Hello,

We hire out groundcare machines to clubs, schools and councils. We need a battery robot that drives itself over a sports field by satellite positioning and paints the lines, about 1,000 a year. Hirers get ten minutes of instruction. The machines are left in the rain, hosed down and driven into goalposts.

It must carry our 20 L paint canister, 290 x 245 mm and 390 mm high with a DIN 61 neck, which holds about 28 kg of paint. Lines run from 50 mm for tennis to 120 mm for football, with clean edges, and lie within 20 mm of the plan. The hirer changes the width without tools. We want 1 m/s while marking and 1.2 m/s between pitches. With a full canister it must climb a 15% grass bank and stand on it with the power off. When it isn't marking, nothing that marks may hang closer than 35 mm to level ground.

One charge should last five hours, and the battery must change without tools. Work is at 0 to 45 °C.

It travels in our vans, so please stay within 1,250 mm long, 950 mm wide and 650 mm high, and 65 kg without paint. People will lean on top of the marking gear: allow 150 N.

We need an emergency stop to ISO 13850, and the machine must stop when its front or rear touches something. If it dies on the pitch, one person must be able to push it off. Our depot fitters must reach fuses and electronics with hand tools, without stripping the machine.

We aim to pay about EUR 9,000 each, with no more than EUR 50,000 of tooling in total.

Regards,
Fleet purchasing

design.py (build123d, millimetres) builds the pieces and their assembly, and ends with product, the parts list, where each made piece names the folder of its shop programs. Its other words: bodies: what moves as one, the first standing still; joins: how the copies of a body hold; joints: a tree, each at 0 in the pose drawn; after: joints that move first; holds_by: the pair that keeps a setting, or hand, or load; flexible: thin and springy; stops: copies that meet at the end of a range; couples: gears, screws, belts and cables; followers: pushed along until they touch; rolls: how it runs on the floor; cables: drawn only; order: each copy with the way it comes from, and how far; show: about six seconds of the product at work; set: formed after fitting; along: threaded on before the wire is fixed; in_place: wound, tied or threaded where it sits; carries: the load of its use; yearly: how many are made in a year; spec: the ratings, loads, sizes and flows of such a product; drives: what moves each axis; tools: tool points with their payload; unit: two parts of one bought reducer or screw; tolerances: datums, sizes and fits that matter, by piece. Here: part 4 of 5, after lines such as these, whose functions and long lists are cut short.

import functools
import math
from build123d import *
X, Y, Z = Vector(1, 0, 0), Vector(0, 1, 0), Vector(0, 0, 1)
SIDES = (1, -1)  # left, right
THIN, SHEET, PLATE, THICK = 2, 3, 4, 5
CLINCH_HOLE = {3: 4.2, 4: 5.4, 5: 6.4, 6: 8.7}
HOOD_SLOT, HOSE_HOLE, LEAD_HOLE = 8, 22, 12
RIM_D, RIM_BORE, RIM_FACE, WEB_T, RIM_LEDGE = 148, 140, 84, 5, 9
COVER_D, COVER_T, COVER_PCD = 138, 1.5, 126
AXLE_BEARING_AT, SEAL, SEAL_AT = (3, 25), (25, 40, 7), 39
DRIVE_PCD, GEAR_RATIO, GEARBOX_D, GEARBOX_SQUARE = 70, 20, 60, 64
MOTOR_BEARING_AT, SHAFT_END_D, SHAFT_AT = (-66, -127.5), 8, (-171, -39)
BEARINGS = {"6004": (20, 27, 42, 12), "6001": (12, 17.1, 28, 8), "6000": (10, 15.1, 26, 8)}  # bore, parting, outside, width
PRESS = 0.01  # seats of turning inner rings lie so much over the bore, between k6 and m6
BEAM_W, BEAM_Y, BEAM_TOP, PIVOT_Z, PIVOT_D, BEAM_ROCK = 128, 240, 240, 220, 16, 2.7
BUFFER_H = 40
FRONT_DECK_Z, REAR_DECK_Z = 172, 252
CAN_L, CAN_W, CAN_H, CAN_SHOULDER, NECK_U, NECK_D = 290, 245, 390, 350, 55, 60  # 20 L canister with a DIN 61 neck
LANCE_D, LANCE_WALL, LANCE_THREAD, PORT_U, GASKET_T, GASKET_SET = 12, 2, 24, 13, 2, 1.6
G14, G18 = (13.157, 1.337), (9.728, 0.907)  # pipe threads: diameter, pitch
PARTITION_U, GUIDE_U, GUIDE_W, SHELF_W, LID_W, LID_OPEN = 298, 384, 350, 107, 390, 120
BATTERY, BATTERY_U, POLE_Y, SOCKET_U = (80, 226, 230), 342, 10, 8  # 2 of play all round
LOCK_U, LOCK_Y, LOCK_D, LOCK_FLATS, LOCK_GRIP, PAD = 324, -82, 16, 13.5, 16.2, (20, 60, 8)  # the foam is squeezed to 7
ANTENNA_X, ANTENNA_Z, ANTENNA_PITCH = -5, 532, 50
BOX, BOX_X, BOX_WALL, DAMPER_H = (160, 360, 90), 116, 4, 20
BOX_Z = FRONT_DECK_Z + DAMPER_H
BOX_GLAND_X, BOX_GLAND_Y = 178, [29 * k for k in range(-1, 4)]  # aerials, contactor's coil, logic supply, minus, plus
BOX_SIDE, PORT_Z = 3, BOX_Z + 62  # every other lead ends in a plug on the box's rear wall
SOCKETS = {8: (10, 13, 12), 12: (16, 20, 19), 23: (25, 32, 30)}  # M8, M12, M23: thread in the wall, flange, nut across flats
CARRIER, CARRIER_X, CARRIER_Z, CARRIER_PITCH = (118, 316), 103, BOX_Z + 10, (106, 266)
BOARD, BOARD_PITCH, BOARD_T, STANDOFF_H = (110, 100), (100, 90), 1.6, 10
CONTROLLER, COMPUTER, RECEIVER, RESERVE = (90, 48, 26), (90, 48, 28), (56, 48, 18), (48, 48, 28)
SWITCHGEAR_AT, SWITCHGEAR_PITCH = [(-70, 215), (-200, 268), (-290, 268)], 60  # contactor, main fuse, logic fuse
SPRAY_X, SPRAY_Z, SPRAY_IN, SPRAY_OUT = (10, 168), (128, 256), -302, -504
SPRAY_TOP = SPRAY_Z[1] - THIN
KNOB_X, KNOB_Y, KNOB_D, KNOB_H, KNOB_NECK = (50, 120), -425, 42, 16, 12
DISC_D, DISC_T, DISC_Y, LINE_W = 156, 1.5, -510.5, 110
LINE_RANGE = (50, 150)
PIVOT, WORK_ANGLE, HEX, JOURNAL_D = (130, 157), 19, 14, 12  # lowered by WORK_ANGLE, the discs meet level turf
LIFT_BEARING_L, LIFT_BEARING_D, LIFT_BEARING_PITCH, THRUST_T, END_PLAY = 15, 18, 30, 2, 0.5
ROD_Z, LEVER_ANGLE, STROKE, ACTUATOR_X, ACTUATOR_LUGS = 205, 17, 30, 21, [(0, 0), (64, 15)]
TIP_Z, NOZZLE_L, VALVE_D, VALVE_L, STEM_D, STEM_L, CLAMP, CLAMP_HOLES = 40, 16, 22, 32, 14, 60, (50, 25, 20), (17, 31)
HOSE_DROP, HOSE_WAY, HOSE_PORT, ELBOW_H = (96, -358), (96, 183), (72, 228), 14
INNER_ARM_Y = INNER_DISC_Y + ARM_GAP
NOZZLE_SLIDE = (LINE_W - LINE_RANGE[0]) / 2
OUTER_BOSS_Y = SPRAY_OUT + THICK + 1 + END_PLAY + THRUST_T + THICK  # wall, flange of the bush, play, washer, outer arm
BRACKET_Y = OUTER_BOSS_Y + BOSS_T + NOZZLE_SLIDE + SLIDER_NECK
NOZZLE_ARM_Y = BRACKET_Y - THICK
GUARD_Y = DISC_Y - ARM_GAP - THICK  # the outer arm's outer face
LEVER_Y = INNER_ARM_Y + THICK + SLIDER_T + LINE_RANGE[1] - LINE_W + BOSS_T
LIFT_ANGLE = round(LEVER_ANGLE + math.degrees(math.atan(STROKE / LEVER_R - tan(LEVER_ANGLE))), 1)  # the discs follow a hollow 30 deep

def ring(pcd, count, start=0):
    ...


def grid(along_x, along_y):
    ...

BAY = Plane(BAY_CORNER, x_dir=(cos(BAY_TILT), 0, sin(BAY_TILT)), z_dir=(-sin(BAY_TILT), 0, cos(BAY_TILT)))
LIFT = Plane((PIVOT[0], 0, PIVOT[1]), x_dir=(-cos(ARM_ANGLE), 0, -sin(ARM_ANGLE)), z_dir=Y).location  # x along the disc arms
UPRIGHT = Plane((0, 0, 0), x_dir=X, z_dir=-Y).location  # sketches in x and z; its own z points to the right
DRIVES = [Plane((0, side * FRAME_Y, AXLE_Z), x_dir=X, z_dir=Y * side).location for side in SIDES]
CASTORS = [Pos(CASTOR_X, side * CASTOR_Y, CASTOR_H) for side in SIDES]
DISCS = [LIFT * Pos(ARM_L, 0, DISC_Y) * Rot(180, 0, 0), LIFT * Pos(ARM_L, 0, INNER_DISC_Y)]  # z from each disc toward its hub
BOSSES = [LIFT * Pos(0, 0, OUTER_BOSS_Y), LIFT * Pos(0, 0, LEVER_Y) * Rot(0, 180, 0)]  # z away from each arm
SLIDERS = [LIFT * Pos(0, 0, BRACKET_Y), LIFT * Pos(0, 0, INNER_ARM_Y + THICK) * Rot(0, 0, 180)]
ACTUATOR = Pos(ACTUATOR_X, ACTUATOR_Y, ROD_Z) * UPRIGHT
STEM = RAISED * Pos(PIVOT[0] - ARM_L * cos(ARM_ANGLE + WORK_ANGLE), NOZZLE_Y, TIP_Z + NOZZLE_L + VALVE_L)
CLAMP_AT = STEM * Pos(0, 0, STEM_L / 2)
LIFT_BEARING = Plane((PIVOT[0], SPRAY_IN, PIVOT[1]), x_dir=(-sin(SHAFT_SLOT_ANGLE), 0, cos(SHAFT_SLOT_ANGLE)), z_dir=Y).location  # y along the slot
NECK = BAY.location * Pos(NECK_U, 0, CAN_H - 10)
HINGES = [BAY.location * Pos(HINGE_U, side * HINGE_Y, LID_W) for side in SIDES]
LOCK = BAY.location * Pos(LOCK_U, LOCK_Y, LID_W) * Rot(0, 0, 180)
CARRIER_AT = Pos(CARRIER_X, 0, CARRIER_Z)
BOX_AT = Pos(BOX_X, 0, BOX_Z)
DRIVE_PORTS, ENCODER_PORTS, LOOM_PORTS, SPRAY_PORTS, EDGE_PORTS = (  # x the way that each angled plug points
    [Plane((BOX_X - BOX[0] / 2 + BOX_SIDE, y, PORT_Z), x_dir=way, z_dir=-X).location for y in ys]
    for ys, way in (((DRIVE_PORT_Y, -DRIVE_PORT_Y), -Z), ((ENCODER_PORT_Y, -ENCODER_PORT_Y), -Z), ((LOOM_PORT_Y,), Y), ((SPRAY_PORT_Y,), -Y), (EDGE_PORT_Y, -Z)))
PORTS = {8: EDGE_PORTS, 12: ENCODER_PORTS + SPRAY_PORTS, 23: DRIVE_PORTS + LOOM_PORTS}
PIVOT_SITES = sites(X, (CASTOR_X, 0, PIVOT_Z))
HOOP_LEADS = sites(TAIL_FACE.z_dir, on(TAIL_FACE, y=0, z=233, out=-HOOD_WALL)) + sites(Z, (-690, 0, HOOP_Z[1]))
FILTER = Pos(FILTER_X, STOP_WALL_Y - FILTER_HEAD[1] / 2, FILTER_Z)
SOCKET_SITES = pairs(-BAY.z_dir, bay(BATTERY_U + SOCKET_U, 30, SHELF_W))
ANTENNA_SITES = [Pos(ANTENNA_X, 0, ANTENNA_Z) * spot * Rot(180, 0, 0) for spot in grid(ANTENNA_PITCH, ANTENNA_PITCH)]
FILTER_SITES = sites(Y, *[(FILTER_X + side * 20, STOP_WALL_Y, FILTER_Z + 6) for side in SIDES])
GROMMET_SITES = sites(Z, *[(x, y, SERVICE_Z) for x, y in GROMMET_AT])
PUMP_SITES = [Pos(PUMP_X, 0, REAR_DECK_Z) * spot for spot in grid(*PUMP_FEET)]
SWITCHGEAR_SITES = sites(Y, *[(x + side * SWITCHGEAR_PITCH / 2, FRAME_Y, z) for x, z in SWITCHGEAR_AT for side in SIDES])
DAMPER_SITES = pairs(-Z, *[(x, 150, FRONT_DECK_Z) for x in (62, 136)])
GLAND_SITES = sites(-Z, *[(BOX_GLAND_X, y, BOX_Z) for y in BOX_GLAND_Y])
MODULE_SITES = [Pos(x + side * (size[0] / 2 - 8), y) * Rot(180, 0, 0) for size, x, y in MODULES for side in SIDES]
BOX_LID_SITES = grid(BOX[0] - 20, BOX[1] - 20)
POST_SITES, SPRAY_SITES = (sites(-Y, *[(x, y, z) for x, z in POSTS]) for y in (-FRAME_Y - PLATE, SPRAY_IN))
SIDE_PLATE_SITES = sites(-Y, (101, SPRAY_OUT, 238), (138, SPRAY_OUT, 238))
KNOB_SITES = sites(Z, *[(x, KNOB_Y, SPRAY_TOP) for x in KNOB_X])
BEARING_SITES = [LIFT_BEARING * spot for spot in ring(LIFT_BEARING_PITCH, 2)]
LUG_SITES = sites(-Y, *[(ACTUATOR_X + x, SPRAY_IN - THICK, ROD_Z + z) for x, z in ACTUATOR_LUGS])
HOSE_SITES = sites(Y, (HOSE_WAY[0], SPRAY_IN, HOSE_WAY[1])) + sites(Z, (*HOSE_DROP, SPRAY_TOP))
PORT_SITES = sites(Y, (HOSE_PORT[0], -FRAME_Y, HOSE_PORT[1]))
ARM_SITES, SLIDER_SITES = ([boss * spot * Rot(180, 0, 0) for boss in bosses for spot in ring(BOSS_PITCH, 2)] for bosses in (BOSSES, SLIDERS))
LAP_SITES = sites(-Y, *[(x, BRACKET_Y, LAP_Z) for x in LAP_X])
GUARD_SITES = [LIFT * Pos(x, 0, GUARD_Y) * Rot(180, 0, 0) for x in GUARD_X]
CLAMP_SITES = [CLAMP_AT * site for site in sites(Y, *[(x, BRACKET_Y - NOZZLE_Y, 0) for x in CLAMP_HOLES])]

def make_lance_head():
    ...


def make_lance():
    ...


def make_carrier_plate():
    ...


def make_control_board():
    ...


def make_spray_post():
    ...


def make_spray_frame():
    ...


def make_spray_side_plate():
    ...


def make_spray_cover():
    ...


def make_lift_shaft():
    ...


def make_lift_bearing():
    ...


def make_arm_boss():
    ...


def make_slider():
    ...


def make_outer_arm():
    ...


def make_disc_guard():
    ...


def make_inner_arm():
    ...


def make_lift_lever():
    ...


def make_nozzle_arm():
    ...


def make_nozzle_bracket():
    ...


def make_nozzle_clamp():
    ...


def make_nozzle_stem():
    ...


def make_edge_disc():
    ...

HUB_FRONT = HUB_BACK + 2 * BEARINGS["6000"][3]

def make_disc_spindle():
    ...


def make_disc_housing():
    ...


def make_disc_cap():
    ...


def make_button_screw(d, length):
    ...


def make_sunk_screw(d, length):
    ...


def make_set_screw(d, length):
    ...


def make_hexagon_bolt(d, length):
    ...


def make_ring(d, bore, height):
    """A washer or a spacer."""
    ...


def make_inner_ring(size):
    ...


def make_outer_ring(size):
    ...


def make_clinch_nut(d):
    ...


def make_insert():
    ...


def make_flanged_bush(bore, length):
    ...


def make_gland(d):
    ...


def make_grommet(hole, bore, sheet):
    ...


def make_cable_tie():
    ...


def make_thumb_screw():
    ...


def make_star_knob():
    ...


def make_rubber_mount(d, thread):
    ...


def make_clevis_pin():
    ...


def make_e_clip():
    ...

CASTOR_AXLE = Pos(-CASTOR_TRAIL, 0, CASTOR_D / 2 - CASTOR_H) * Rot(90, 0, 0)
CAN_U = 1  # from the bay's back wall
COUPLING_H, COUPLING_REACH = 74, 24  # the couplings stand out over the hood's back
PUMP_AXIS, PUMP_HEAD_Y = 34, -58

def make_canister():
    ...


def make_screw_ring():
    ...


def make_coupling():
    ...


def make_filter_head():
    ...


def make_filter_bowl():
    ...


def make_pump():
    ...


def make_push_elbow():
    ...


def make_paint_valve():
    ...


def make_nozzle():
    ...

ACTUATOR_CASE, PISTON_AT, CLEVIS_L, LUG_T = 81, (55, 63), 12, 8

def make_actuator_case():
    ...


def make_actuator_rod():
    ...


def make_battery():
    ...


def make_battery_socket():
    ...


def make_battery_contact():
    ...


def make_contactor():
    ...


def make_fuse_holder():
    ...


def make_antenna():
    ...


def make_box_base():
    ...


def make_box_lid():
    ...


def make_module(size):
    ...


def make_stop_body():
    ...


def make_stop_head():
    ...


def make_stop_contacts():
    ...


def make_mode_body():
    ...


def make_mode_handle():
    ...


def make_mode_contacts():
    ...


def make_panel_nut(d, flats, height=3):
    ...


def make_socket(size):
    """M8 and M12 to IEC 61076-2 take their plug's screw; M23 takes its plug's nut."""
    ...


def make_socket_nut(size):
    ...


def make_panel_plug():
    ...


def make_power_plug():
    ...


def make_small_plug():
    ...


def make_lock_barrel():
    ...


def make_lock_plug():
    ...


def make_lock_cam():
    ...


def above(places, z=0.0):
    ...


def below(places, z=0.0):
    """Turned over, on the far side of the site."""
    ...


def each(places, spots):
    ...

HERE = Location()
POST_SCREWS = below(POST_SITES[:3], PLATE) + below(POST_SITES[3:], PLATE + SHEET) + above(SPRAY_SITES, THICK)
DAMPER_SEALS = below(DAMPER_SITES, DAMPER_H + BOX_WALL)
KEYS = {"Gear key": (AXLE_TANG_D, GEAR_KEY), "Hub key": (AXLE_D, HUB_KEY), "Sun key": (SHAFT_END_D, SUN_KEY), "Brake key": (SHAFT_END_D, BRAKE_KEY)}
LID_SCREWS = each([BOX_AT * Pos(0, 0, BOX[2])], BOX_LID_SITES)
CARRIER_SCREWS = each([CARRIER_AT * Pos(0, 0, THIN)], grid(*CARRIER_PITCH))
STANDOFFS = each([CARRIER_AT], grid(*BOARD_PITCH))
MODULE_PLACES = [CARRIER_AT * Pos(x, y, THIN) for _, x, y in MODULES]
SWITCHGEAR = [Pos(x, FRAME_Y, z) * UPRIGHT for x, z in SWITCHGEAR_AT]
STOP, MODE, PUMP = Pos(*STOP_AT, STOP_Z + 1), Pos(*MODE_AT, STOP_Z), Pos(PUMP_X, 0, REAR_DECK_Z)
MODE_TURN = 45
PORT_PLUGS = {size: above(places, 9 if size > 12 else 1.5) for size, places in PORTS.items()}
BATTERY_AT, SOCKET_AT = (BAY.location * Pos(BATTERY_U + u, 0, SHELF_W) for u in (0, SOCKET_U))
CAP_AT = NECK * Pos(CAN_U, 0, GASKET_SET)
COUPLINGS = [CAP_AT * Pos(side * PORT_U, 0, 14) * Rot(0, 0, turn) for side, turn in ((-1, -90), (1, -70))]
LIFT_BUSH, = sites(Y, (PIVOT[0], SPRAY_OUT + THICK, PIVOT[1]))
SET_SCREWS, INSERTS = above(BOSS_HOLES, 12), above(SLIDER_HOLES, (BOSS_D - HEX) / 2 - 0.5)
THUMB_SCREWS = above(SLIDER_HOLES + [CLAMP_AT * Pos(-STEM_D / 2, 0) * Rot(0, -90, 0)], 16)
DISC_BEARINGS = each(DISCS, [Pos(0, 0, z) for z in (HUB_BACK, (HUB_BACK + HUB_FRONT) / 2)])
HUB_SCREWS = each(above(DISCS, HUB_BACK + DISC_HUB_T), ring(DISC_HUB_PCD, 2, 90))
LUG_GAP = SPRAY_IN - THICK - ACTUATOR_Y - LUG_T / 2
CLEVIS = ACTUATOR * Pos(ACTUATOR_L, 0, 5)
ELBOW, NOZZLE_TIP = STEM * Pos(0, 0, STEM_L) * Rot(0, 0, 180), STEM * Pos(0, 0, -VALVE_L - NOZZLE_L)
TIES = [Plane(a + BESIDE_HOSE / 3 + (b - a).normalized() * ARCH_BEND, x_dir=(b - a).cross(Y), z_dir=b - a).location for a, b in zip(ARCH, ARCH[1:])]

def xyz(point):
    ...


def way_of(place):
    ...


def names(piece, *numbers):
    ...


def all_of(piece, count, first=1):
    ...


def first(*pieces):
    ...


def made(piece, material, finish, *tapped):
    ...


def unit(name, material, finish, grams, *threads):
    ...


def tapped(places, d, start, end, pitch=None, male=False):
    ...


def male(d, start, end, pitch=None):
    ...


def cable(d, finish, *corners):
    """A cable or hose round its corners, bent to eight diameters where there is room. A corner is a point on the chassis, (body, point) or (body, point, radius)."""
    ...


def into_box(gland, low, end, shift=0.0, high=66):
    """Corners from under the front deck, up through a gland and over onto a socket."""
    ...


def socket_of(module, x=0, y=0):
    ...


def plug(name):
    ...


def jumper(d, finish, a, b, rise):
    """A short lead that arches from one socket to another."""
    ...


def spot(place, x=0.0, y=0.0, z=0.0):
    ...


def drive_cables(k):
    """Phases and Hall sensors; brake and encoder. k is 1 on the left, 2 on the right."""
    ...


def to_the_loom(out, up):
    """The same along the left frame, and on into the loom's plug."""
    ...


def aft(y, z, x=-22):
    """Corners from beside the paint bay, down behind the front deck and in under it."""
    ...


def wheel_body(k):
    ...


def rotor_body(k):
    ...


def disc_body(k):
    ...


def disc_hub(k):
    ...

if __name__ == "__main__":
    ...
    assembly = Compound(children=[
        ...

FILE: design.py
        LOCK * make_lock_barrel(),  # Lock barrel-1
        LOCK * Pos(0, 0, -THIN - 2.5) * make_panel_nut(LOCK_D, 19, 2.5),  # Lock nut-1
        LOCK * make_lock_plug(),  # Lock plug-1
        LOCK * make_lock_cam(),  # Lock cam-1
        BATTERY_AT * make_battery(),  # Battery-1
        SOCKET_AT * make_battery_socket(),  # Battery socket-1
        *[SOCKET_AT * Pos(0, side * POLE_Y) * make_battery_contact() for side in SIDES],  # Battery contact
        *[place * make_button_screw(4, 10) for place in above(SOCKET_SITES + FILTER_SITES, THIN)],  # Unit screw
        Pos(ANTENNA_X, 0, ANTENNA_Z) * make_antenna(),  # Antenna-1
        *[place * make_button_screw(4, 10) for place in above(ANTENNA_SITES, THIN)],  # Antenna screw
        SWITCHGEAR[0] * make_contactor(),  # Contactor-1
        SWITCHGEAR[1] * make_fuse_holder(),  # Main fuse-1
        SWITCHGEAR[2] * make_fuse_holder(),  # Logic fuse-1
        *[place * make_button_screw(5, 14) for place in above(SWITCHGEAR_SITES, PLATE)],  # Switchgear screw
        STOP * Pos(0, 0, -1) * make_ring(60, 22.3, 1),  # Emergency stop plate-1
        STOP * make_stop_body(),  # Emergency stop body-1
        STOP * make_stop_head(),  # Emergency stop head-1
        STOP * make_stop_contacts(),  # Emergency stop contacts-1
        STOP * Pos(0, 0, -THIN - 7) * make_ring(29, 22, 6),  # Emergency stop nut-1
        MODE * make_mode_body(),  # Mode switch body-1
        MODE * Rot(0, 0, MODE_TURN) * make_mode_handle(),  # Mode switch handle-1
        MODE * make_mode_contacts(),  # Mode switch contacts-1
        MODE * Pos(0, 0, -THIN - 5) * make_ring(28.6, 22, 5),  # Mode switch nut-1
        BAY.location * Pos(CAN_U, 0) * make_canister(),  # Paint canister-1
        NECK * Pos(CAN_U, 0) * make_ring(56, 48, GASKET_T),  # Neck gasket-1
        CAP_AT * make_lance_head(),  # Lance head-1
        CAP_AT * Pos(-PORT_U, 0) * make_lance(),  # Lance-1
        CAP_AT * make_screw_ring(),  # Screw ring-1
        *[place * make_coupling() for place in COUPLINGS],  # Quick coupling
        FILTER * make_filter_head(),  # Filter head-1
        FILTER * make_filter_bowl(),  # Filter bowl-1
        *[place * make_grommet(LEAD_HOLE, 8, THIN) for place in GROMMET_SITES],  # Grommet
        *[place * make_grommet(LEAD_HOLE, 8, SHEET) for place in HOOP_LEADS],  # Lead grommet
        *[place * make_grommet(HOSE_HOLE, 17, THICK) for place in HOSE_SITES],  # Hose grommet
        PORT_SITES[0] * make_grommet(HOSE_HOLE, 17, PLATE),  # Frame grommet-1
        PUMP * make_pump(),  # Paint pump-1
        *[place * make_button_screw(5, 12) for place in above(PUMP_SITES, 4)],  # Pump screw
        *[place * make_clinch_nut(5) for place in below(PUMP_SITES, PLATE)],  # Pump nut
        BOX_AT * make_box_base(),  # Control box-1
        BOX_AT * Pos(0, 0, BOX[2] - BOX_WALL) * make_box_lid(),  # Control box lid-1
        *[place * make_button_screw(4, 12) for place in LID_SCREWS],  # Lid screw
        *[place * make_rubber_mount(DAMPER_H, 6) for place in below(DAMPER_SITES)],  # Damper
        *[place * make_button_screw(6, 8) for place in above(DAMPER_SITES, SHEET)],  # Lower damper screw
        *[place * make_ring(11, 6.7, 1) for place in DAMPER_SEALS],  # Bonded seal
        *[place * make_hexagon_bolt(6, 10) for place in above(DAMPER_SEALS, 1)],  # Upper damper screw
        *[place * make_gland(16) for place in GLAND_SITES],  # Box gland
        *[place * make_socket(23) for place in DRIVE_PORTS],  # Drive socket
        *[place * make_power_plug() for place in PORT_PLUGS[23][:2]],  # Drive plug
        LOOM_PORTS[0] * make_socket(23),  # Loom socket-1
        PORT_PLUGS[23][2] * make_power_plug(),  # Loom plug-1
        *[place * make_socket(12) for place in ENCODER_PORTS],  # Encoder socket
        *[place * make_panel_plug() for place in PORT_PLUGS[12][:2]],  # Encoder plug
        SPRAY_PORTS[0] * make_socket(12),  # Spray socket-1
        PORT_PLUGS[12][2] * make_panel_plug(),  # Spray plug-1
        *[place * make_socket(8) for place in EDGE_PORTS],  # Edge socket
        *[place * make_small_plug() for place in PORT_PLUGS[8]],  # Edge plug
        *[place * make_socket_nut(23) for place in above(PORTS[23], BOX_SIDE)],  # M23 socket nut
        *[place * make_socket_nut(12) for place in above(PORTS[12], BOX_SIDE)],  # M12 socket nut
        *[place * make_socket_nut(8) for place in above(PORTS[8], BOX_SIDE)],  # M8 socket nut
        CARRIER_AT * make_carrier_plate(),  # Carrier plate-1
        *[place * make_button_screw(4, 8) for place in CARRIER_SCREWS],  # Carrier screw
        *[place * make_ring(CLINCH_HOLE[3], 3, STANDOFF_H) for place in STANDOFFS],  # Standoff
        CARRIER_AT * Pos(0, 0, STANDOFF_H) * make_control_board(),  # Control board-1
        *[place * make_button_screw(3, 6) for place in above(STANDOFFS, STANDOFF_H + BOARD_T)],  # Board screw
        *[place * make_module(CONTROLLER) for place in MODULE_PLACES[:2]],  # Motor controller
        MODULE_PLACES[2] * make_module(COMPUTER),  # Computer-1
        MODULE_PLACES[3] * make_module(RECEIVER),  # RTK receiver-1
        MODULE_PLACES[4] * make_module(RESERVE),  # Buffer battery-1

        *[CARRIER_AT * place * make_button_screw(4, 8) for place in MODULE_SITES],  # Module screw
        HERE * make_spray_frame(),  # Spray frame-1
        *[place * make_spray_post() for place in POST_SITES],  # Spray post
        *[place * make_button_screw(6, 16) for place in POST_SCREWS],  # Post screw
        HERE * make_spray_cover(),  # Spray cover-1
        *[place * make_star_knob() for place in above(KNOB_SITES, THIN)],  # Knob
        Pos(0, SPRAY_OUT) * UPRIGHT * make_spray_side_plate(),  # Spray side plate-1
        *[place * make_button_screw(5, 8) for place in above(SIDE_PLATE_SITES, THIN)],  # Side plate screw
        LIFT_BUSH * make_flanged_bush(JOURNAL_D, 6),  # Lift bush-1
        LIFT_BEARING * make_lift_bearing(),  # Lift bearing-1
        *[place * make_button_screw(4, 8) for place in above(BEARING_SITES, 4)],  # Lift bearing screw
        LIFT * make_lift_shaft(),  # Lift shaft-1
        LIFT * Pos(0, 0, OUTER_BOSS_Y - THICK - THRUST_T) * make_ring(20, 13, THRUST_T),  # Lift washer-1
        *[place * make_arm_boss() for place in BOSSES],  # Arm boss
        *[place * make_button_screw(4, 12) for place in above(ARM_SITES[:2], THICK) + above(ARM_SITES[2:], SHEET)],  # Arm screw
        *[place * make_slider() for place in SLIDERS],  # Slider
        *[place * make_insert() for place in INSERTS],  # Slider insert
        *[place * make_button_screw(4, 16) for place in above(SLIDER_SITES, THICK)],  # Slider screw
        *[place * make_set_screw(5, 12) for place in SET_SCREWS],  # Set screw
        *[place * make_thumb_screw() for place in THUMB_SCREWS],  # Thumb screw
        LIFT * Pos(0, 0, OUTER_BOSS_Y) * make_outer_arm(),  # Outer arm-1
        LIFT * Pos(0, 0, GUARD_Y) * make_disc_guard(),  # Disc guard-1
        *[place * make_button_screw(4, 8) for place in above(GUARD_SITES, SHEET)],  # Guard screw
        LIFT * Pos(0, 0, NOZZLE_ARM_Y) * make_nozzle_arm(),  # Nozzle arm-1
        LIFT * Pos(0, 0, INNER_ARM_Y) * make_inner_arm(),  # Inner arm-1
        LIFT * Pos(0, 0, LEVER_Y) * make_lift_lever(),  # Lift lever-1
        Pos(0, BRACKET_Y + THICK) * UPRIGHT * make_nozzle_bracket(),  # Nozzle bracket-1
        CLAMP_AT * make_nozzle_clamp(),  # Nozzle clamp-1
        *[place * make_button_screw(4, 10) for place in above(LAP_SITES, THICK)],  # Lap screw
        *[place * make_button_screw(4, 12) for place in above(CLAMP_SITES, THICK)],  # Clamp screw
        STEM * make_nozzle_stem(),  # Nozzle stem-1
        ELBOW * make_push_elbow(),  # Hose fitting-1
        *[place * make_cable_tie() for place in TIES],  # Cable tie
        STEM * make_paint_valve(),  # Paint valve-1
        STEM * Pos(0, 0, -VALVE_L) * make_nozzle(),  # Spray nozzle-1
        *[place * make_edge_disc() for place in DISCS],  # Edge disc
        *[place * make_disc_spindle() for place in DISCS],  # Disc spindle
        *[place * make_disc_housing() for place in DISCS],  # Disc housing
        *[place * make_disc_cap() for place in DISCS],  # Disc cap
        *[place * make_inner_ring("6000") for place in DISC_BEARINGS],  # Disc bearing inner ring
        *[place * make_outer_ring("6000") for place in DISC_BEARINGS],  # Disc bearing outer ring
        *[place * make_sunk_screw(4, 25) for place in HUB_SCREWS],  # Hub screw
        *[place * make_sunk_screw(5, 16) for place in above(DISCS, HUB_FRONT + 6)],  # Disc cap screw
        *[place * make_ring(20, 5.3, 1.2) for place in below(DISCS, DISC_T)],  # Disc washer
        *[place * make_button_screw(5, 10) for place in below(DISCS, DISC_T + 1.2)],  # Disc screw
        *[place * make_ring(10, 5.3, LUG_GAP) for place in LUG_SITES],  # Actuator spacer
        *[place * make_button_screw(5, 25) for place in above(LUG_SITES, LUG_GAP + LUG_T)],  # Actuator screw
        ACTUATOR * make_actuator_case(),  # Lift actuator-1
        ACTUATOR * make_actuator_rod(),  # Lift actuator rod-1
        CLEVIS * make_clevis_pin(),  # Clevis pin-1
        CLEVIS * Pos(0, 0, -10.92) * make_e_clip(),  # Clevis clip-1
    ])

ALLOY, BAR, STAINLESS, STAINLESS_BAR, ACETAL = "aluminium 5052-H32", "aluminium 6061-T6", "stainless steel 304", "stainless steel 303", "acetal (POM)"
WHITE, BRIGHT, LEAD, RED, HOSE = "#e2e3e6 paint", "stainless steel", "black rubber", "red rubber", "#59604f plastic"
GEARBOX = "planetary gearbox 60 mm, 20:1, 44 N m, keyed hollow output 16"
MOTOR = "frameless brushless motor 60 x 26, 24 V, 350 W, 1.15 N m at 2900 rpm, Hall sensors"
BRAKE, ENCODER = "spring-applied holding brake 1 N m, 24 V, 9 W, bore 8, diameter 56", "magnetic kit encoder, 8192 steps, rotor bore 8, on a 56 mm plate"
WHEEL, CASTOR = "drive wheel 210 x 76, lugged rubber tyre on a nylon rim", "sealed swivel castor, 160 x 40 rubber wheel, plate 110 x 140, 135 kg"
ACTUATOR_NAME = "electric linear actuator 24 V, 100 N, 30 mm stroke, 30 mm/s, self-locking, with built-in driver, end switches, potentiometer and M8 plug, IP66"
STOP_NAME, HINGE = "sealed emergency stop button, 22 mm, 40 mm head, twist release, 2 NC, IP66", "torque hinge 40 x 40, 0.5 N m, countersunk for M4"
SOCKET_NAME = "blind-mate battery socket, 2 poles, 75 A"
BUTTON, LAMP = "sealed push button 16 mm, momentary, 24 V, with nut", "sealed LED indicator lamp 8 mm, 24 V, with nut"
ENCLOSURE, FILTER_NAME = "die-cast enclosure 360 x 160 x 90, IP66, with lid gasket, drilled and tapped", "line strainer, 100 mesh, in-line push-in ports for 8 mm hose"
FRONT_EDGE, REAR_EDGE_NAME = (f"safety edge 20 x 28 in a flanged aluminium rail, {shape} and drilled, normally closed" for shape in ("865 mm, bent", "550 mm, cut"))
LOCK_NAME, SOCKET_M12 = "quarter-turn cam lock 16 x 16 with a 30 mm cam, keyed alike", "M12 panel socket, A-coded, 8 pins, rear mount, 30 V, 2 A, IP67"
MODE_NAME = "panel selector switch 22 mm, 3 positions, left and middle maintained, spring return from right to middle, 2 NO, IP65"
CONNECTORS = {  # size, insert and rating, grams of socket and plug; no plug fits a socket of another kind
    "Drive": (23, "3 power and 5 signal pins, 30 A", 60, 130), "Loom": (23, "19 pins, 8 A", 60, 120), "Encoder": (12, "A-coded, 12 pins, 30 V, 1.5 A", 20, 23),
    "Spray": (12, "A-coded, 8 pins, 30 V, 2 A", 20, 23), "Edge": (8, "A-coded, 3 pins, 60 V, 3 A", 7, 6)}
SOCKET_THREADS = {8: male(10, 0, 10, 0.75) + tapped([HERE], 8, 1, 10, 1), 12: male(16, 0, 10) + tapped([HERE], 12, 1, 10, 1), 23: male(25, 0, 8) + male(23, 8, 20, 1)}
PLUG_THREADS = {8: male(8, 0, 8.5, 1), 12: male(12, 0, 8.5, 1), 23: tapped([HERE], 23, 0, 11, 1)}
UNLOCKED = ("Panel screw", "Castor bolt")  # they have a lock nut
PATCHED = ("Hood screw", "Bumper screw", "Lid screw", "Antenna screw", "Strip screw", "Cover screw", "Unit screw", "Switchgear screw", "Clip screw", "Slider screw")  # they touch plastics, or come out for service
SCREWS = {
    "ISO7380 M3x6": ["Board screw"], "ISO7380 M4x8": ["Carrier screw", "Module screw", "Lift bearing screw", "Guard screw"],
    "ISO7380 M4x10": ["Unit screw", "Lap screw", "Cover screw", "Antenna screw", "Strip screw", "Clip screw"], "ISO7380 M4x12": ["Lid screw", "Arm screw", "Clamp screw"],
    "ISO7380 M4x16": ["Panel screw", "Slider screw"], "ISO7380 M5x8": ["Side plate screw"], "ISO7380 M5x10": ["Skid screw", "Disc screw", "Bumper screw"], "ISO7380 M5x12": ["Hood screw", "Pump screw"],
    "ISO7380 M5x14": ["Switchgear screw"], "ISO7380 M5x25": ["Actuator screw"], "ISO7380 M6x8": ["Lower damper screw"], "ISO7380 M6x12": ["Deck screw"], "ISO7380 M6x16": ["Post screw"],
    "ISO7380 M8x10": ["Buffer screw"], "ISO4762 M3x40": ["Brake screw"], "ISO4762 M4x16": ["Motor screw"], "ISO4762 M3x20": ["Cap screw"], "ISO4762 M6x16": ["Wheel screw"],
    "ISO4762 M6x20": ["Drive screw"], "ISO4762 M8x20": ["Axle screw"], "ISO10642 M4x10": ["Hinge screw"], "ISO10642 M4x25": ["Hub screw"],
    "ISO10642 M5x16": ["Disc cap screw"], "ISO4026 M5x12": ["Set screw"], "ISO4017 M6x10": ["Upper damper screw"], "ISO4017 M10x25": ["Castor bolt"]}
STANDARD = {
    "ISO10511 M4": ["Panel nut"], "ISO7040 M10": ["Castor nut"], "CLINCH M4": ["Hinge nut", "Clip nut"], "CLINCH M5": ["Hood nut", "Skid nut", "Pump nut"], "CLINCH M6": ["Deck nut"],
    "STANDOFF M3x10": ["Standoff"], "ISO7089 M4": ["Clip washer"], "INSERT M5x8": ["Slider insert"], "GLAND M12": ["Cap gland"], "GLAND M16": ["Box gland", "Motor gland"], "DIN6799 4": ["Clevis clip"],
    # Each ball bearing is one sealed unit (2RS; stainless in the discs), drawn as its two rings
    **{f"BEARING {size}": [f"{place} bearing {part} ring" for place in places for part in ("inner", "outer")]
       for size, places in {"6004": ["Axle"], "6001": ["Front motor"], "6000": ["Rear motor", "Disc"]}.items()}}
DECK_OWNERS = ["Front deck-1"] * 4 + ["Rear deck-1"] * 4
HOOD_NUT_OWNERS = [owner for owner, count in (("Left frame-1", 2), ("Right frame-1", 2), ("Tail hoop-1", 2), ("Front deck-1", 2), ("Tail hoop-1", 4), ("Front deck-1", 2)) for _ in range(count)]
BOTH = ((1, "left"), (2, "right"))
NOZZLE_HOME = {"nozzle centring": -NOZZLE_SLIDE}
PORT_COUNTS = [("Drive", 2), ("Loom", 1), ("Encoder", 2), ("Spray", 1), ("Edge", 2)]
LANE_Z, TRUNK_Y = 150, -186  # cables run under the front deck, and between the control box and the right frame

product = {
    "name": "Line-marking robot",
    "yearly": 1000,
    "pieces": {
        **made("Hood", "ASA", "#7dc42a plastic"),
        **{name: entry for piece in ("Floor pan", "Left frame", "Right frame", "Front deck", "Rear deck", "Rear beam", "Tail hoop", "Bumper plate", "Nose skid", "Rear bumper plate", "Left bay side",
                                     "Right bay side", "Bay cradle", "Bay partition", "Battery guide", "Battery shelf", "Battery lid", "Service deck", "Antenna plate", "Carrier plate", "Panel plate",
                                     "Panel bezel", "Stop bracket", "Hood guide") for name, entry in made(piece, ALLOY, "aluminium").items()},
        **made("Spray cover", ALLOY, WHITE), **made("Spray side plate", ALLOY, WHITE), **made("Disc guard", ALLOY, WHITE), **made("Wheel cover", ALLOY, "black paint"),
        **{name: entry for piece in ("Spray frame", "Outer arm", "Inner arm", "Nozzle arm", "Lift lever", "Nozzle bracket", "Edge disc") for name, entry in made(piece, STAINLESS, BRIGHT).items()},
        **{name: entry for piece in ("Axle", "Seal sleeve", "Rotor shaft", "Motor shield", "Pivot pin", "Lift shaft", "Disc spindle", "Nozzle stem")
           for name, entry in made(piece, STAINLESS_BAR, BRIGHT).items()},
        **{name: entry for piece in ("Axle housing", "Wheel hub", "Motor housing", "Motor cap", "Spray post", "Arm boss", "Nozzle clamp", "Disc housing", "Disc cap") for name, entry in made(piece, BAR, "aluminium").items()},
        **made("Lift bearing", ACETAL, "black plastic"), **made("Slider", ACETAL, "black plastic"), **made("Battery strip", ACETAL, "black plastic"),
        **made("Lance head", ACETAL, "black plastic", *tapped([Pos(-PORT_U, 0)], LANCE_D, -LANCE_THREAD, 0, 1)), **made("Lance", STAINLESS, BRIGHT, *male(LANCE_D, 0, -LANCE_THREAD, 1)),
        **made("Control board", "FR4", "green plastic"),
        **{piece: {"bought": name} for name, pieces in STANDARD.items() for piece in pieces},
        **{piece: {"bought": f"{name} A2" + ("" if piece in UNLOCKED else ", nylon patch" if piece in PATCHED else ", thread lock"), "finish": BRIGHT} for name, pieces in SCREWS.items() for piece in pieces},
        **{piece: {**unit(f"blind rivet ISO15977 4.8 x {length}, aluminium", "aluminium", "aluminium", 1.2), "set": True} for piece, length in (("Frame rivet", 12), ("Rail rivet", 12), ("Guide rivet", 14), ("Foot rivet", 10), ("Bay rivet", 8))},
        **{piece: unit(f"parallel key DIN6885 A {key[0]} x {key[0]} x {key[1]}, steel C45", "steel C45", "steel", round(key[0] ** 2 * key[1] / 135, 1)) for piece, (_, key) in KEYS.items()},
        "Hood washer": unit("nylon washer M5, 15 x 1, black", "pa6", "black plastic", 0.2),
        "Panel washer": unit("large or penny washer ISO7093 M4, 12 x 1, zinc steel", "mild steel", "zinc steel", 0.8),
        "Actuator spacer": unit("round spacer M5 x 8, bore 5.3, outside 10, aluminium", "aluminium", "aluminium", 1.2),
        "Wheel sleeve": unit("knurled compression limiter M6 x 5, bore 6.4, outside 10, stainless", STAINLESS_BAR, BRIGHT, 1.8),
        "Wheel washer": unit("large or penny washer ISO7093 M6, 18 x 1.6, stainless", STAINLESS, BRIGHT, 2.8),
        "Lift washer": unit("small washer ISO7092 M12, 20 x 2, stainless", STAINLESS, BRIGHT, 2.9),
        "Cable tie": {**unit("cable tie 2.5 x 100, black UV-stabilised nylon, 80 N", "pa66", "black plastic", 0.3), "flexible": True},
        "Edge cap": unit("end cap for a safety edge 20 x 28, EPDM", "epdm rubber", "#8a8582 plastic", 1.9),
        "Disc washer": unit("large or penny washer M5, 20 x 1.2, stainless", STAINLESS, BRIGHT, 2.7),
        "Axle washer": unit("thick shaft end washer M8, 28 x 4, stainless", STAINLESS, BRIGHT, 18),
        "Bonded seal": unit("bonded seal M6, 6.7 x 11 x 1, nitrile, 400 bar", "zinc steel", "zinc steel", 0.35),
        "Neck gasket": unit("flat gasket 56 x 48 x 2, EPDM", "epdm rubber", "black rubber", 1.6),
        "Battery pad": unit("self-adhesive EPDM foam strip 20 x 8, 60 long", "epdm foam", "black rubber", 1.4),
        "Cable clip": {**unit("nylon P-clip 10 mm, 10 wide, M4, black", "pa6", "black plastic", 0.85), "flexible": True},
        "Beam bush": unit("flanged plain bush 16 x 18 x 12, flange 24, plastic", "pom", "grey plastic", 1.2),
        "Lift bush": unit("flanged plain bush 12 x 14 x 6, flange 20, plastic", "pom", "grey plastic", 0.6),
        "Axle seal": unit("rotary shaft seal 25 x 40 x 7, type A, nbr", "nbr rubber", "black rubber", 8),
        "Grommet": {**unit("rubber grommet for a 12 mm hole, 12 x 8, 2 mm panel", "rubber", "black rubber", 1), "flexible": True},
        "Lead grommet": {**unit("rubber grommet for a 12 mm hole, 12 x 8, 3 mm panel", "rubber", "black rubber", 1), "flexible": True},
        "Hose grommet": {**unit("rubber grommet for a 22 mm hole, 22 x 17, 5 mm panel", "rubber", "black rubber", 2.4), "flexible": True},
        "Frame grommet": {**unit("rubber grommet for a 22 mm hole, 22 x 17, 4 mm panel", "rubber", "black rubber", 2.2), "flexible": True},
        "Beam buffer": unit("rubber buffer mount 40 x 40 M8, two tapped holes", "rubber", "black rubber", 95, *tapped([HERE], 8, 0, 8), *tapped([HERE], 8, BUFFER_H, BUFFER_H - 8)),
        "Damper": unit("rubber buffer mount 20 x 20 M6, two tapped holes", "rubber", "black rubber", 17, *tapped([HERE], 6, 0, 6), *tapped([HERE], 6, DAMPER_H, DAMPER_H - 6)),
        "Knob": unit("knurled knob 42 mm with M6 x 10 stud", "pa6", "black plastic", 30, *male(6, 0, -10)),
        "Thumb screw": unit("knurled thumb screw M5 x 16, low, head 20 x 4", STAINLESS_BAR, BRIGHT, 11.6, *male(5, 0, -16)),
        "Clevis pin": unit("grooved clevis pin 5 x 12.5, stainless", STAINLESS_BAR, BRIGHT, 2.5),
        "Tyre": unit(WHEEL, "rubber", "black rubber", 1350),
        "Rim": unit(WHEEL, "glass-filled pa6", "black plastic", 310, *tapped(ring(COVER_PCD, 6), 4, RIM_FACE, RIM_FACE - RIM_LEDGE)),
        "Gearbox": unit(GEARBOX, "steel", "blackened steel", 720, *tapped(ring(DRIVE_PCD, 4, 45), 6, 0, -10)),
        "Gearbox carrier": unit(GEARBOX, "steel", "steel", 300), "Gearbox sun": unit(GEARBOX, "steel", "steel", 20),
        "Motor stator": unit(MOTOR, "steel", "copper", 290), "Motor rotor": unit(MOTOR, "steel", "steel", 190),
        "Brake body": unit(BRAKE, "mild steel S235", "zinc steel", 305), "Brake disc": unit(BRAKE, "steel", "blackened steel", 25),
        "Encoder reader": unit(ENCODER, "aluminium", "black paint", 30), "Encoder ring": unit(ENCODER, "steel", "steel", 15),
        "Castor plate": unit(CASTOR, "zinc steel", "zinc steel", 723), "Castor fork": unit(CASTOR, "zinc steel", "zinc steel", 912),
        "Castor wheel": unit(CASTOR, "rubber", "#55565a plastic", 480), "Castor hub": unit(CASTOR, "pp", "white plastic", 190),
        "Front rail": unit(FRONT_EDGE, "aluminium", "aluminium", 400), "Front safety edge": unit(FRONT_EDGE, "epdm rubber", "black rubber", 190),
        "Rear rail": unit(REAR_EDGE_NAME, "aluminium", "aluminium", 260), "Rear safety edge": unit(REAR_EDGE_NAME, "epdm rubber", "black rubber", 120),
        "Hinge fixed leaf": unit(HINGE, "zinc die-cast", "black paint", 38), "Hinge moving leaf": unit(HINGE, "zinc die-cast", "black paint", 27),
        "Lock barrel": unit(LOCK_NAME, "zinc die-cast", "chrome", 11.6, *male(LOCK_D, 0, -16, 1)), "Lock nut": unit(LOCK_NAME, "zinc steel", "zinc steel", 2.2, *tapped([HERE], LOCK_D, 0, 2.5, 1)),
        "Lock plug": unit(LOCK_NAME, "zinc die-cast", "chrome", 9), "Lock cam": unit(LOCK_NAME, "zinc steel", "zinc steel", 7.5),
        "Panel socket": unit(SOCKET_M12, "brass", "nickel", 20, *SOCKET_THREADS[12]), "Panel socket nut": unit(SOCKET_M12, "brass", "nickel", 2.8, *tapped([HERE], 16, 0, 3)),
        "Panel plug": unit("M12 cable plug, A-coded, 8 pins, angled, 30 V, 2 A, IP67", "pa66", "black plastic", 23, *PLUG_THREADS[12]),
        **{f"{kind} socket": unit(f"M{size} panel socket, {insert}, rear mount, IP67", "brass", "nickel", grams, *SOCKET_THREADS[size]) for kind, (size, insert, grams, _) in CONNECTORS.items()},
        **{f"{kind} plug": unit(f"M{size} cable plug, {insert}, {'angled' if size > 8 else 'straight'}, IP67", *(("zinc die-cast", "nickel") if size > 12 else ("pa66", "black plastic")), grams, *PLUG_THREADS[size])
           for kind, (size, insert, _, grams) in CONNECTORS.items()},
        **{f"M{size} socket nut": unit(f"panel nut M{thread} x {pitch}, brass", "brass", "nickel", grams, *tapped([HERE], thread, 0, 3, pitch))
           for (size, (thread, _, _)), pitch, grams in zip(SOCKETS.items(), (0.75, 1.5, 1.5), (1.2, 2.8, 7.3))},
        "Mode switch body": unit(MODE_NAME, "pa6", "black plastic", 12, *male(22, -THIN, -16, 1.5)), "Mode switch handle": unit(MODE_NAME, "pa6", "black plastic", 7),
        "Mode switch nut": unit(MODE_NAME, "pa6", "grey plastic", 2.5, *tapped([HERE], 22, 0, 5, 1.5)), "Mode switch contacts": unit(MODE_NAME, "pa6", "grey plastic", 31),
        "Emergency stop plate": unit("yellow backing plate 60 x 22.3 x 1 to ISO 13850", "pvc", "yellow plastic", 3),
        "Push button": unit(BUTTON, STAINLESS, BRIGHT, 16, *male(16, 0, -12, 1)), "Button nut": unit(BUTTON, "brass", "nickel", 2.4, *tapped([HERE], 16, 0, 3, 1)),
        "Status lamp": unit(LAMP, "brass", "nickel", 4, *male(8, 0, -12, 0.75)), "Lamp nut": unit(LAMP, "brass", "nickel", 0.8, *tapped([HERE], 8, 0, 3, 0.75)),
        "Emergency stop body": unit(STOP_NAME, "pa6", "yellow plastic", 14, *male(22, 0, -13, 1.5)), "Emergency stop head": unit(STOP_NAME, "pa6", "red plastic", 14),
        "Emergency stop nut": unit(STOP_NAME, "pa6", "grey plastic", 4, *tapped([HERE], 22, 0, 6, 1.5)), "Emergency stop contacts": unit(STOP_NAME, "pa6", "grey plastic", 28),
        "Battery": unit("lithium-ion battery pack 25.2 V, 45 Ah, 1134 Wh, 60 A, with protection board, thermistor, on/off button and charge display", "abs", "black plastic", 6000),
        "Battery socket": unit(SOCKET_NAME, "pa6", "black plastic", 40, *tapped([Pos(0, side * 30) for side in SIDES], 4, 0, 10)),
        "Battery contact": unit(SOCKET_NAME, "copper", "silver", 11),
        "Contactor": unit("sealed DC contactor 24 V coil, 100 A, with auxiliary contact", "pa6", "black plastic", 190, *tapped([Pos(side * SWITCHGEAR_PITCH / 2, 0) for side in SIDES], 5, 0, 10)),
        **{piece: unit(f"sealed fuse holder with {fuse} fuse", "pa6", "black plastic", 50, *tapped([Pos(side * SWITCHGEAR_PITCH / 2, 0) for side in SIDES], 5, 0, 10))
           for piece, fuse in (("Main fuse", "50 A MIDI"), ("Logic fuse", "7.5 A blade"))},
        "Antenna": unit("multi-band GNSS, LTE and UHF antenna, 100 mm", "asa", "white plastic", 220, *tapped(grid(ANTENNA_PITCH, ANTENNA_PITCH), 4, 0, 9)),
        "Control box": unit(ENCLOSURE, "aluminium", "grey paint", 1430, *tapped(BOX_LID_SITES, 4, BOX[2] - BOX_WALL, BOX[2] - BOX_WALL - 14),
                            *tapped(each([Pos(CARRIER_X - BOX_X, 0)], grid(*CARRIER_PITCH)), 4, CARRIER_Z - BOX_Z, 1), *tapped(each([BOX_AT.inverse()], GLAND_SITES), 16, 0, -BOX_WALL)),
        "Control box lid": unit(ENCLOSURE, "aluminium", "grey paint", 460),
        **{piece: unit(name, "aluminium", finish, grams, *tapped([Pos(side * (size[0] / 2 - 8), 0) for side in SIDES], 4, 0, 9)) for piece, name, size, finish, grams in (
            ("Motor controller", "brushless motor controller 24 V, 20 A, 50 A peak, CAN, with Hall and encoder terminals and settable current and speed limits", CONTROLLER, "blue paint", 140),
            ("Computer", "Linux computer module 24 V, 8 W, with CAN, Wi-Fi and LTE modem", COMPUTER, "black paint", 150),
            ("RTK receiver", "RTK GNSS receiver with inertial sensor and correction radio, 5 V USB", RECEIVER, "black paint", 60),
            ("Buffer battery", "buffer battery 24 V, 10 Wh, 1.5 A, with charger on its own input, standby output, protection board and thermistor", RESERVE, "grey paint", 115))},
        "Paint canister": unit("canister 20 L, DIN 61 neck", "hdpe", "white plastic", 900, *tapped([Pos(NECK_U, 0)], NECK_D, CAN_H - 10, CAN_H - 30, 6, True)),
        "Screw ring": unit("open screw cap DIN 61", "hdpe", "black plastic", 25, *tapped([HERE], NECK_D, -17, 0, 6)),
        "Quick coupling": unit("elbow quick coupling G1/4, for 8 mm hose", "pom", "black plastic", 40, *male(G14[0], 0, -9, G14[1])),
        "Filter head": unit(FILTER_NAME, "pp", "black plastic", 60, *male(36, -4, -14, 2), *tapped(each([FILTER.inverse()], FILTER_SITES), 4, 0, -10)),
        "Filter bowl": unit(FILTER_NAME, "pp", "black plastic", 25, *tapped([HERE], 36, -4, -14, 2)),
        "Paint pump": unit("diaphragm pump 24 V, 40 W, 4 bar, 1.2 L/min, with relief return and push-in ports", "pp", "black plastic", 1100),
        "Hose fitting": unit("push-in elbow G1/8, 6 mm tube, 10 bar, stainless", STAINLESS, BRIGHT, 22, *male(G18[0], 0, -6, G18[1])),
        "Paint valve": unit("inline solenoid valve 24 V, 5 W, normally closed, G1/8 with O-ring, M8 plug, stainless", STAINLESS, "black paint", 70, *male(G18[0], 0, 7, G18[1]), *tapped([HERE], G18[0], -VALVE_L, 7 - VALVE_L, G18[1])),
        "Spray nozzle": unit("wide-angle cone spray nozzle, 110 degrees, 1.2 mm, G1/8 with O-ring", "pom", "red plastic", 3, *male(G18[0], 0, 6, G18[1])),
        "Lift actuator": unit(ACTUATOR_NAME, "aluminium", "black paint", 95), "Lift actuator rod": unit(ACTUATOR_NAME, STAINLESS, BRIGHT, 30),
    },
    "bodies": {
        "chassis": ["Floor pan-1"],
        **{f"{side} wheel": wheel_body(k) for k, side in BOTH},
        **{f"{side} rotor": rotor_body(k) for k, side in BOTH},
        "beam": ["Rear beam-1", *all_of("Beam bush", 2), *all_of("Castor plate", 2), *all_of("Castor bolt", 8), *all_of("Castor nut", 8)],
        **{f"{side} castor fork": [f"Castor fork-{k}"] for k, side in BOTH},
        **{f"{side} castor wheel": [f"Castor wheel-{k}", f"Castor hub-{k}"] for k, side in BOTH},
        "lift": [*first("Lift shaft", "Lift washer", "Outer arm", "Disc guard", "Lift lever"), *all_of("Guard screw", 2), *all_of("Arm boss", 2), *all_of("Arm screw", 4), *all_of("Set screw", 2), *disc_hub(1)],
        "inner arm": ["Inner arm-1", "Slider-2", "Slider insert-2", *names("Slider screw", 3, 4), "Thumb screw-2", *disc_hub(2)],
        "nozzle carrier": [*first("Nozzle arm", "Nozzle bracket", "Nozzle clamp", "Slider", "Slider insert"), *names("Slider screw", 1, 2), *names("Thumb screw", 1, 3), *all_of("Lap screw", 2), *all_of("Clamp screw", 2)],
        "nozzle": [*first("Nozzle stem", "Hose fitting", "Paint valve", "Spray nozzle"), "Cable tie-2"],
        "outer disc": disc_body(1), "inner disc": disc_body(2),
        "actuator rod": first("Lift actuator rod", "Clevis pin", "Clevis clip"),
        "battery lid": [*first("Battery lid", "Battery pad", "Lock barrel", "Lock nut"), *all_of("Hinge moving leaf", 2), *all_of("Hinge screw", 4, 5), *all_of("Hinge nut", 4, 5)],
        "lock cam": first("Lock plug", "Lock cam"), "mode handle": first("Mode switch handle"),
    },
    # The faces between gearbox, motor housing, shield and cap are bedded in flange sealant, and the lance in thread sealant; neither is drawn
    "joins": [
        *[[f"{nut}-{k}", sheet, "press"] for nut, sheets in (("Deck nut", DECK_OWNERS), ("Hood nut", HOOD_NUT_OWNERS), ("Skid nut", ["Floor pan-1"] * 3), ("Pump nut", ["Rear deck-1"] * 4),
                                                             ("Clip nut", ["Left frame-1"] * 3 + ["Right frame-1"] * 3), ("Hinge nut", ["Battery guide-1"] * 4 + ["Battery lid-1"] * 4),
                                                             ("Standoff", ["Carrier plate-1"] * 4), ("Beam bush", ["Rear beam-1"] * 2),
                                                             ("Wheel sleeve", ["Rim-1"] * 4 + ["Rim-2"] * 4), ("Slider insert", all_of("Slider", 2)))
          for k, sheet in enumerate(sheets, 1)],
        *[[f"{part}-{k}", f"{seat}-{k}", how] for k in (1, 2) for part, seat, how in (
            ("Motor stator", "Motor housing", "glue"), ("Motor rotor", "Rotor shaft", "glue"), ("Encoder ring", "Rotor shaft", "glue"), ("Axle seal", "Axle housing", "press"),
            ("Front motor bearing inner ring", "Rotor shaft", "press"), ("Rear motor bearing inner ring", "Rotor shaft", "press"))],
        *[[f"Axle bearing inner ring-{n}", f"Axle-{(n + 1) // 2}", "press"] for n in range(1, 5)],
        ["Lift bush-1", "Spray frame-1", "press"], ["Battery pad-1", "Battery lid-1", "glue"],
        *[[f"Edge cap-{k}", f"{end} safety edge-1", "glue"] for k, end in enumerate(("Front", "Front", "Rear", "Rear"), 1)],
        ["Paint canister-1", "Bay cradle-1", "rests"], ["Battery-1", "Battery shelf-1", "rests"],  # the locked lid also holds the pack down by its foam pad
    ],
    "joints": [
        *[{"name": f"{side} {part}", "type": "hinge", "on": "chassis", "moves": f"{side} {part}", "at": xyz(DRIVES[k - 1]), "axis": xyz(Y)} for k, side in BOTH for part in ("wheel", "rotor")],
        {"name": "beam", "type": "hinge", "on": "chassis", "moves": "beam", "at": xyz(PIVOT_SITES[0]), "axis": xyz(X), "range": [-BEAM_ROCK, BEAM_ROCK], "holds_by": "load"},
        *[{"name": f"{side} castor swivel", "type": "hinge", "on": "beam", "moves": f"{side} castor fork", "at": xyz(CASTORS[k - 1]), "axis": xyz(Z)} for k, side in BOTH],
        *[{"name": f"{side} castor wheel", "type": "hinge", "on": f"{side} castor fork", "moves": f"{side} castor wheel", "at": xyz(CASTORS[k - 1] * CASTOR_AXLE), "axis": xyz(Y)} for k, side in BOTH],
        # Over a bump the discs can ride up past 0, as the lever leaves the actuator's pin; the range is the actuator's
        {"name": "spray lift", "type": "hinge", "on": "chassis", "moves": "lift", "at": xyz(LIFT_BEARING), "axis": xyz(-Y), "range": [0, LIFT_ANGLE]},
        {"name": "lift actuator", "type": "slide", "on": "chassis", "moves": "actuator rod", "at": xyz(ACTUATOR * Pos(ACTUATOR_CASE, 0)), "axis": xyz(X), "range": [-STROKE, 0]},  # between its end switches
        {"name": "line width", "type": "slide", "on": "lift", "moves": "inner arm", "at": xyz(SLIDERS[1]), "axis": xyz(Y), "range": [width - LINE_W for width in LINE_RANGE],
         "after": NOZZLE_HOME, "holds_by": ["Thumb screw-2", "Lift shaft-1"]},
        {"name": "nozzle centring", "type": "slide", "on": "lift", "moves": "nozzle carrier", "at": xyz(SLIDERS[0]), "axis": xyz(Y), "range": [-NOZZLE_SLIDE, NOZZLE_SLIDE],
         "holds_by": ["Thumb screw-1", "Lift shaft-1"]},
        {"name": "nozzle height", "type": "slide", "on": "nozzle carrier", "moves": "nozzle", "at": xyz(CLAMP_AT), "axis": list(way_of(STEM)),
         "range": [-side * (STEM_L - CLAMP[2]) / 2 for side in SIDES], "holds_by": ["Thumb screw-3", "Nozzle stem-1"]},
        *[{"name": disc, "type": "hinge", "on": arm, "moves": disc, "at": xyz(place), "axis": xyz(Y)} for disc, arm, place in zip(("outer disc", "inner disc"), ("lift", "inner arm"), DISCS)],
        {"name": "battery lid", "type": "hinge", "on": "chassis", "moves": "battery lid", "at": xyz(HINGES[0] * Pos(0, 0, 5.5)), "axis": xyz(Y), "range": [0, LID_OPEN],
         "after": {"battery lock": 90}, "holds_by": ["Hinge fixed leaf-1", "Hinge moving leaf-1"]},
        {"name": "battery lock", "type": "hinge", "on": "battery lid", "moves": "lock cam", "at": xyz(LOCK), "axis": xyz(BAY.z_dir), "range": [0, 90], "holds_by": ["Lock barrel-1", "Lock plug-1"]},
        {"name": "mode switch", "type": "hinge", "on": "chassis", "moves": "mode handle", "at": xyz(MODE), "axis": xyz(-Z), "range": [0, 2 * MODE_TURN], "holds_by": first("Mode switch body", "Mode switch handle")},
    ],
    # The beam's buffers are soft stops: it meets one at the end of its range and squeezes it further under load
    "stops": [{"joint": "beam", "at": side * BEAM_ROCK, "between": ["Rear beam-1", f"Beam buffer-{k}"]} for k, side in enumerate(SIDES, 1)]
             + [{"joint": "battery lid", "at": 0, "between": ["Battery lid-1", "Bay partition-1"]}],
    "followers": [{"joint": "spray lift", "between": ["Lift lever-1", "Clevis pin-1"], "toward": 1}],
    "couples": [{"follows": f"{side} rotor", "drive": f"{side} wheel", "ratio": GEAR_RATIO, "between": [f"Gearbox sun-{k}", f"Gearbox carrier-{k}"], "unit": True} for k, side in BOTH],
    "drives": [*[{"joint": f"{side} wheel", "by": [f"Motor stator-{k}", f"Motor rotor-{k}"], "rated": 21, "peak": 44, "speed": 764, "brake": True} for k, side in BOTH],
               {"joint": "lift actuator", "by": first("Lift actuator", "Lift actuator rod"), "rated": 100, "peak": 150, "speed": 30}],
    "rolls": {"along": xyz(X), "wheels": [*[[f"{side} wheel", f"Tyre-{k}"] for k, side in BOTH], *[[f"{side} castor wheel", f"Castor wheel-{k}"] for k, side in BOTH]]},
    "tools": [{"on": "Spray nozzle-1", "at": xyz(NOZZLE_TIP), "payload_kg": 0}],  # the nozzle carries nothing; the payload is the paint
    "carries": [{"on": ["Bay cradle-1"], "newtons": 275}],  # 20 L of paint
    "tolerances": {piece: {"features": [{"at": [-(BEARINGS[size][0] + PRESS) / 2, 0, z + 4], "size": "js6"} for size, z in seats]}
                   for piece, seats in (("Axle", zip(("6004", "6004"), AXLE_BEARING_AT)), ("Rotor shaft", zip(("6001", "6000"), MOTOR_BEARING_AT)))},
    "spec": {"size": [1102, 841, 575], "grams": 58000, "volts": 25.2, "run_hours": 5, "use": "vehicle, outdoor", "celsius": [0, 45],
             "loads": [{"on": "Spray frame-1", "newtons": 150, "way": xyz(-Z), "at": [KNOB_X[1], SPRAY_OUT + 15, SPRAY_TOP]}],  # a hand leans on the spray module
             "flows": [{"of": "water", "bar": 4, "in": xyz(spot(ELBOW, 14, 0, ELBOW_H)), "out": xyz(spot(NOZZLE_TIP, z=1)), "bore": 1},
                       {"of": "water", "bar": 0, "in": xyz(spot(CAP_AT, -PORT_U, 0, 30 - CAN_H)), "out": xyz(spot(COUPLINGS[0], 18, 0, COUPLING_H)), "bore": 5}]},
    # Battery rail: 25.2 V from the pack (21 V flat, 29.4 V full); 50 A main fuse, 6 mm2 cores. Through the contactor it feeds both motor controllers.
    #   Each is set to 22 A from the supply (44 A for both, under the fuse and the pack's 60 A) and to 17 A lasting, 36 A for 5 s in the phases: 44 N m up to 0.9 m/s, 30 N m at top speed. Backward, each holds its wheel to 0.15 m/s.
    #   Each drives one motor and reads its Hall sensors (9.5 mm cable, 3 x 2.5 mm2 and 5 x 0.25 mm2), and reads its encoder (5 mm cable, which also has the brake's two cores).
    # Logic rail: from the main fuse through the 7.5 A logic fuse and a 2.5 mm2 core to the control board (6.3 A fuse), and back to the battery's minus at the left controller.
    #   The board switches the pump (1.7 A), both brakes (0.75 A), the paint valve (0.2 A) and the contactor's coil (0.2 A), and pulses them down to 24 V on a full pack. It feeds the lift actuator (0.5 A),
    #   sets its direction and reads its potentiometer, feeds the computer (0.35 A), and makes 5 V and 3.3 V for its controller and the CAN bus.
    #   The computer feeds the RTK receiver with 5 V; three coaxial cables reach the antenna. The buffer battery holds up the board and the computer while the pack is swapped.
    #   Its lead has three cores: the charger takes 0.25 A from the fused rail ahead of the board's diode, and the output, behind that diode, comes on only when this rail falls under 20 V.
    # Stop loop: the stop button and both safety edges lie in series with the coil of a relay on the board. The button and the relay's contact feed the brakes, the contactor's coil, the actuator and the valve,
    #   so an open loop closes the brakes at once, whatever the controllers and the software do. The board senses it and stops the pump. The button's second contact goes to an input,
    #   and so does the contactor's auxiliary contact: if that has welded, the board keeps the brakes closed.
    # Mode switch: RUN joins the logic to pack and buffer battery. OFF parts it from both. PUSH, held against its spring, leaves the logic and so the drives dead, and lifts the brakes from the pack or, if that is flat or out,
    #   from the buffer battery (half an hour), so that the robot can be wheeled off an obstacle or the pitch.
    "cables": [
        cable(4.8, RED, spot(SOCKET_AT, 0, POLE_Y, -15), spot(SOCKET_AT, 0, POLE_Y, -147), spot(SOCKET_AT, 0, 170, -147), (-215, 170, 122), (-215, 182, 200), spot(SWITCHGEAR[1], -15, -12, 18)),
        cable(4.8, RED, spot(SWITCHGEAR[1], 15, -12, 18), spot(SWITCHGEAR[1], 15, -53, 18), spot(SWITCHGEAR[0], -60, 0, 30), spot(SWITCHGEAR[0], -20, 0, 30)),
        cable(4.8, RED, spot(SWITCHGEAR[0], 20, 0, 30), *aft(170, SWITCHGEAR_AT[0][1]), *into_box(4, LANE_Z, socket_of(0, -10, -10), 0, 76)),
        cable(4.8, LEAD, spot(SOCKET_AT, 0, -POLE_Y, -15), spot(SOCKET_AT, 0, -POLE_Y, -117), (60, BOX_GLAND_Y[3], LANE_Z), *into_box(3, LANE_Z, socket_of(0, -22, -10), 0, 72)),
        jumper(4.8, RED, socket_of(0, -10, 10), socket_of(1, -10, -10), 42), jumper(4.8, LEAD, socket_of(0, -22, 10), socket_of(1, -22, -10), 42),
        cable(4.8, RED, spot(SWITCHGEAR[1], -24, 0, 18), spot(SWITCHGEAR[2], 24, 0, 18)),
        cable(4, RED, spot(SWITCHGEAR[2], 0, -12, 18), spot(SWITCHGEAR[2], 0, -118, 18), (-240, 150, LANE_Z), (100, 150, LANE_Z), *into_box(2, LANE_Z, plug("supply") - X * 2)),
        jumper(3, LEAD, plug("supply") + X * 2, socket_of(0, -33, -10), 18),
        cable(4, LEAD, spot(SWITCHGEAR[0], 0, -20, 40), (SWITCHGEAR_AT[0][0], 160, 158), (100, 160, 158), (120, BOX_GLAND_Y[1], 142), *into_box(1, 142, plug("coil"), 0, 54)),
        *drive_cables(1), *drive_cables(2),

        *[cable(3, LEAD, (ANTENNA_X, y, ANTENNA_Z - 14), (ANTENNA_X, y, 400), *aft(y + BOX_GLAND_Y[0], 300), *into_box(0, LANE_Z, end, y, 70))
          for y, end in ((-3.2, socket_of(3, 12)), (0, socket_of(3)), (3.2, socket_of(2)))],
        cable(4, LEAD, spot(PUMP, 0, 70, PUMP_AXIS), spot(PUMP, 0, 120, PUMP_AXIS), (-520, 140, REAR_DECK_Z + PUMP_AXIS), *to_the_loom(2.1, -1.2)),
        cable(4, LEAD, spot(STOP, z=-47), spot(STOP, z=-72), spot(GROMMET_SITES[2], z=25), spot(GROMMET_SITES[2], z=-50), (-530, 150, 325), (-490, 150, 250), *to_the_loom(-2.1, -1.2)),
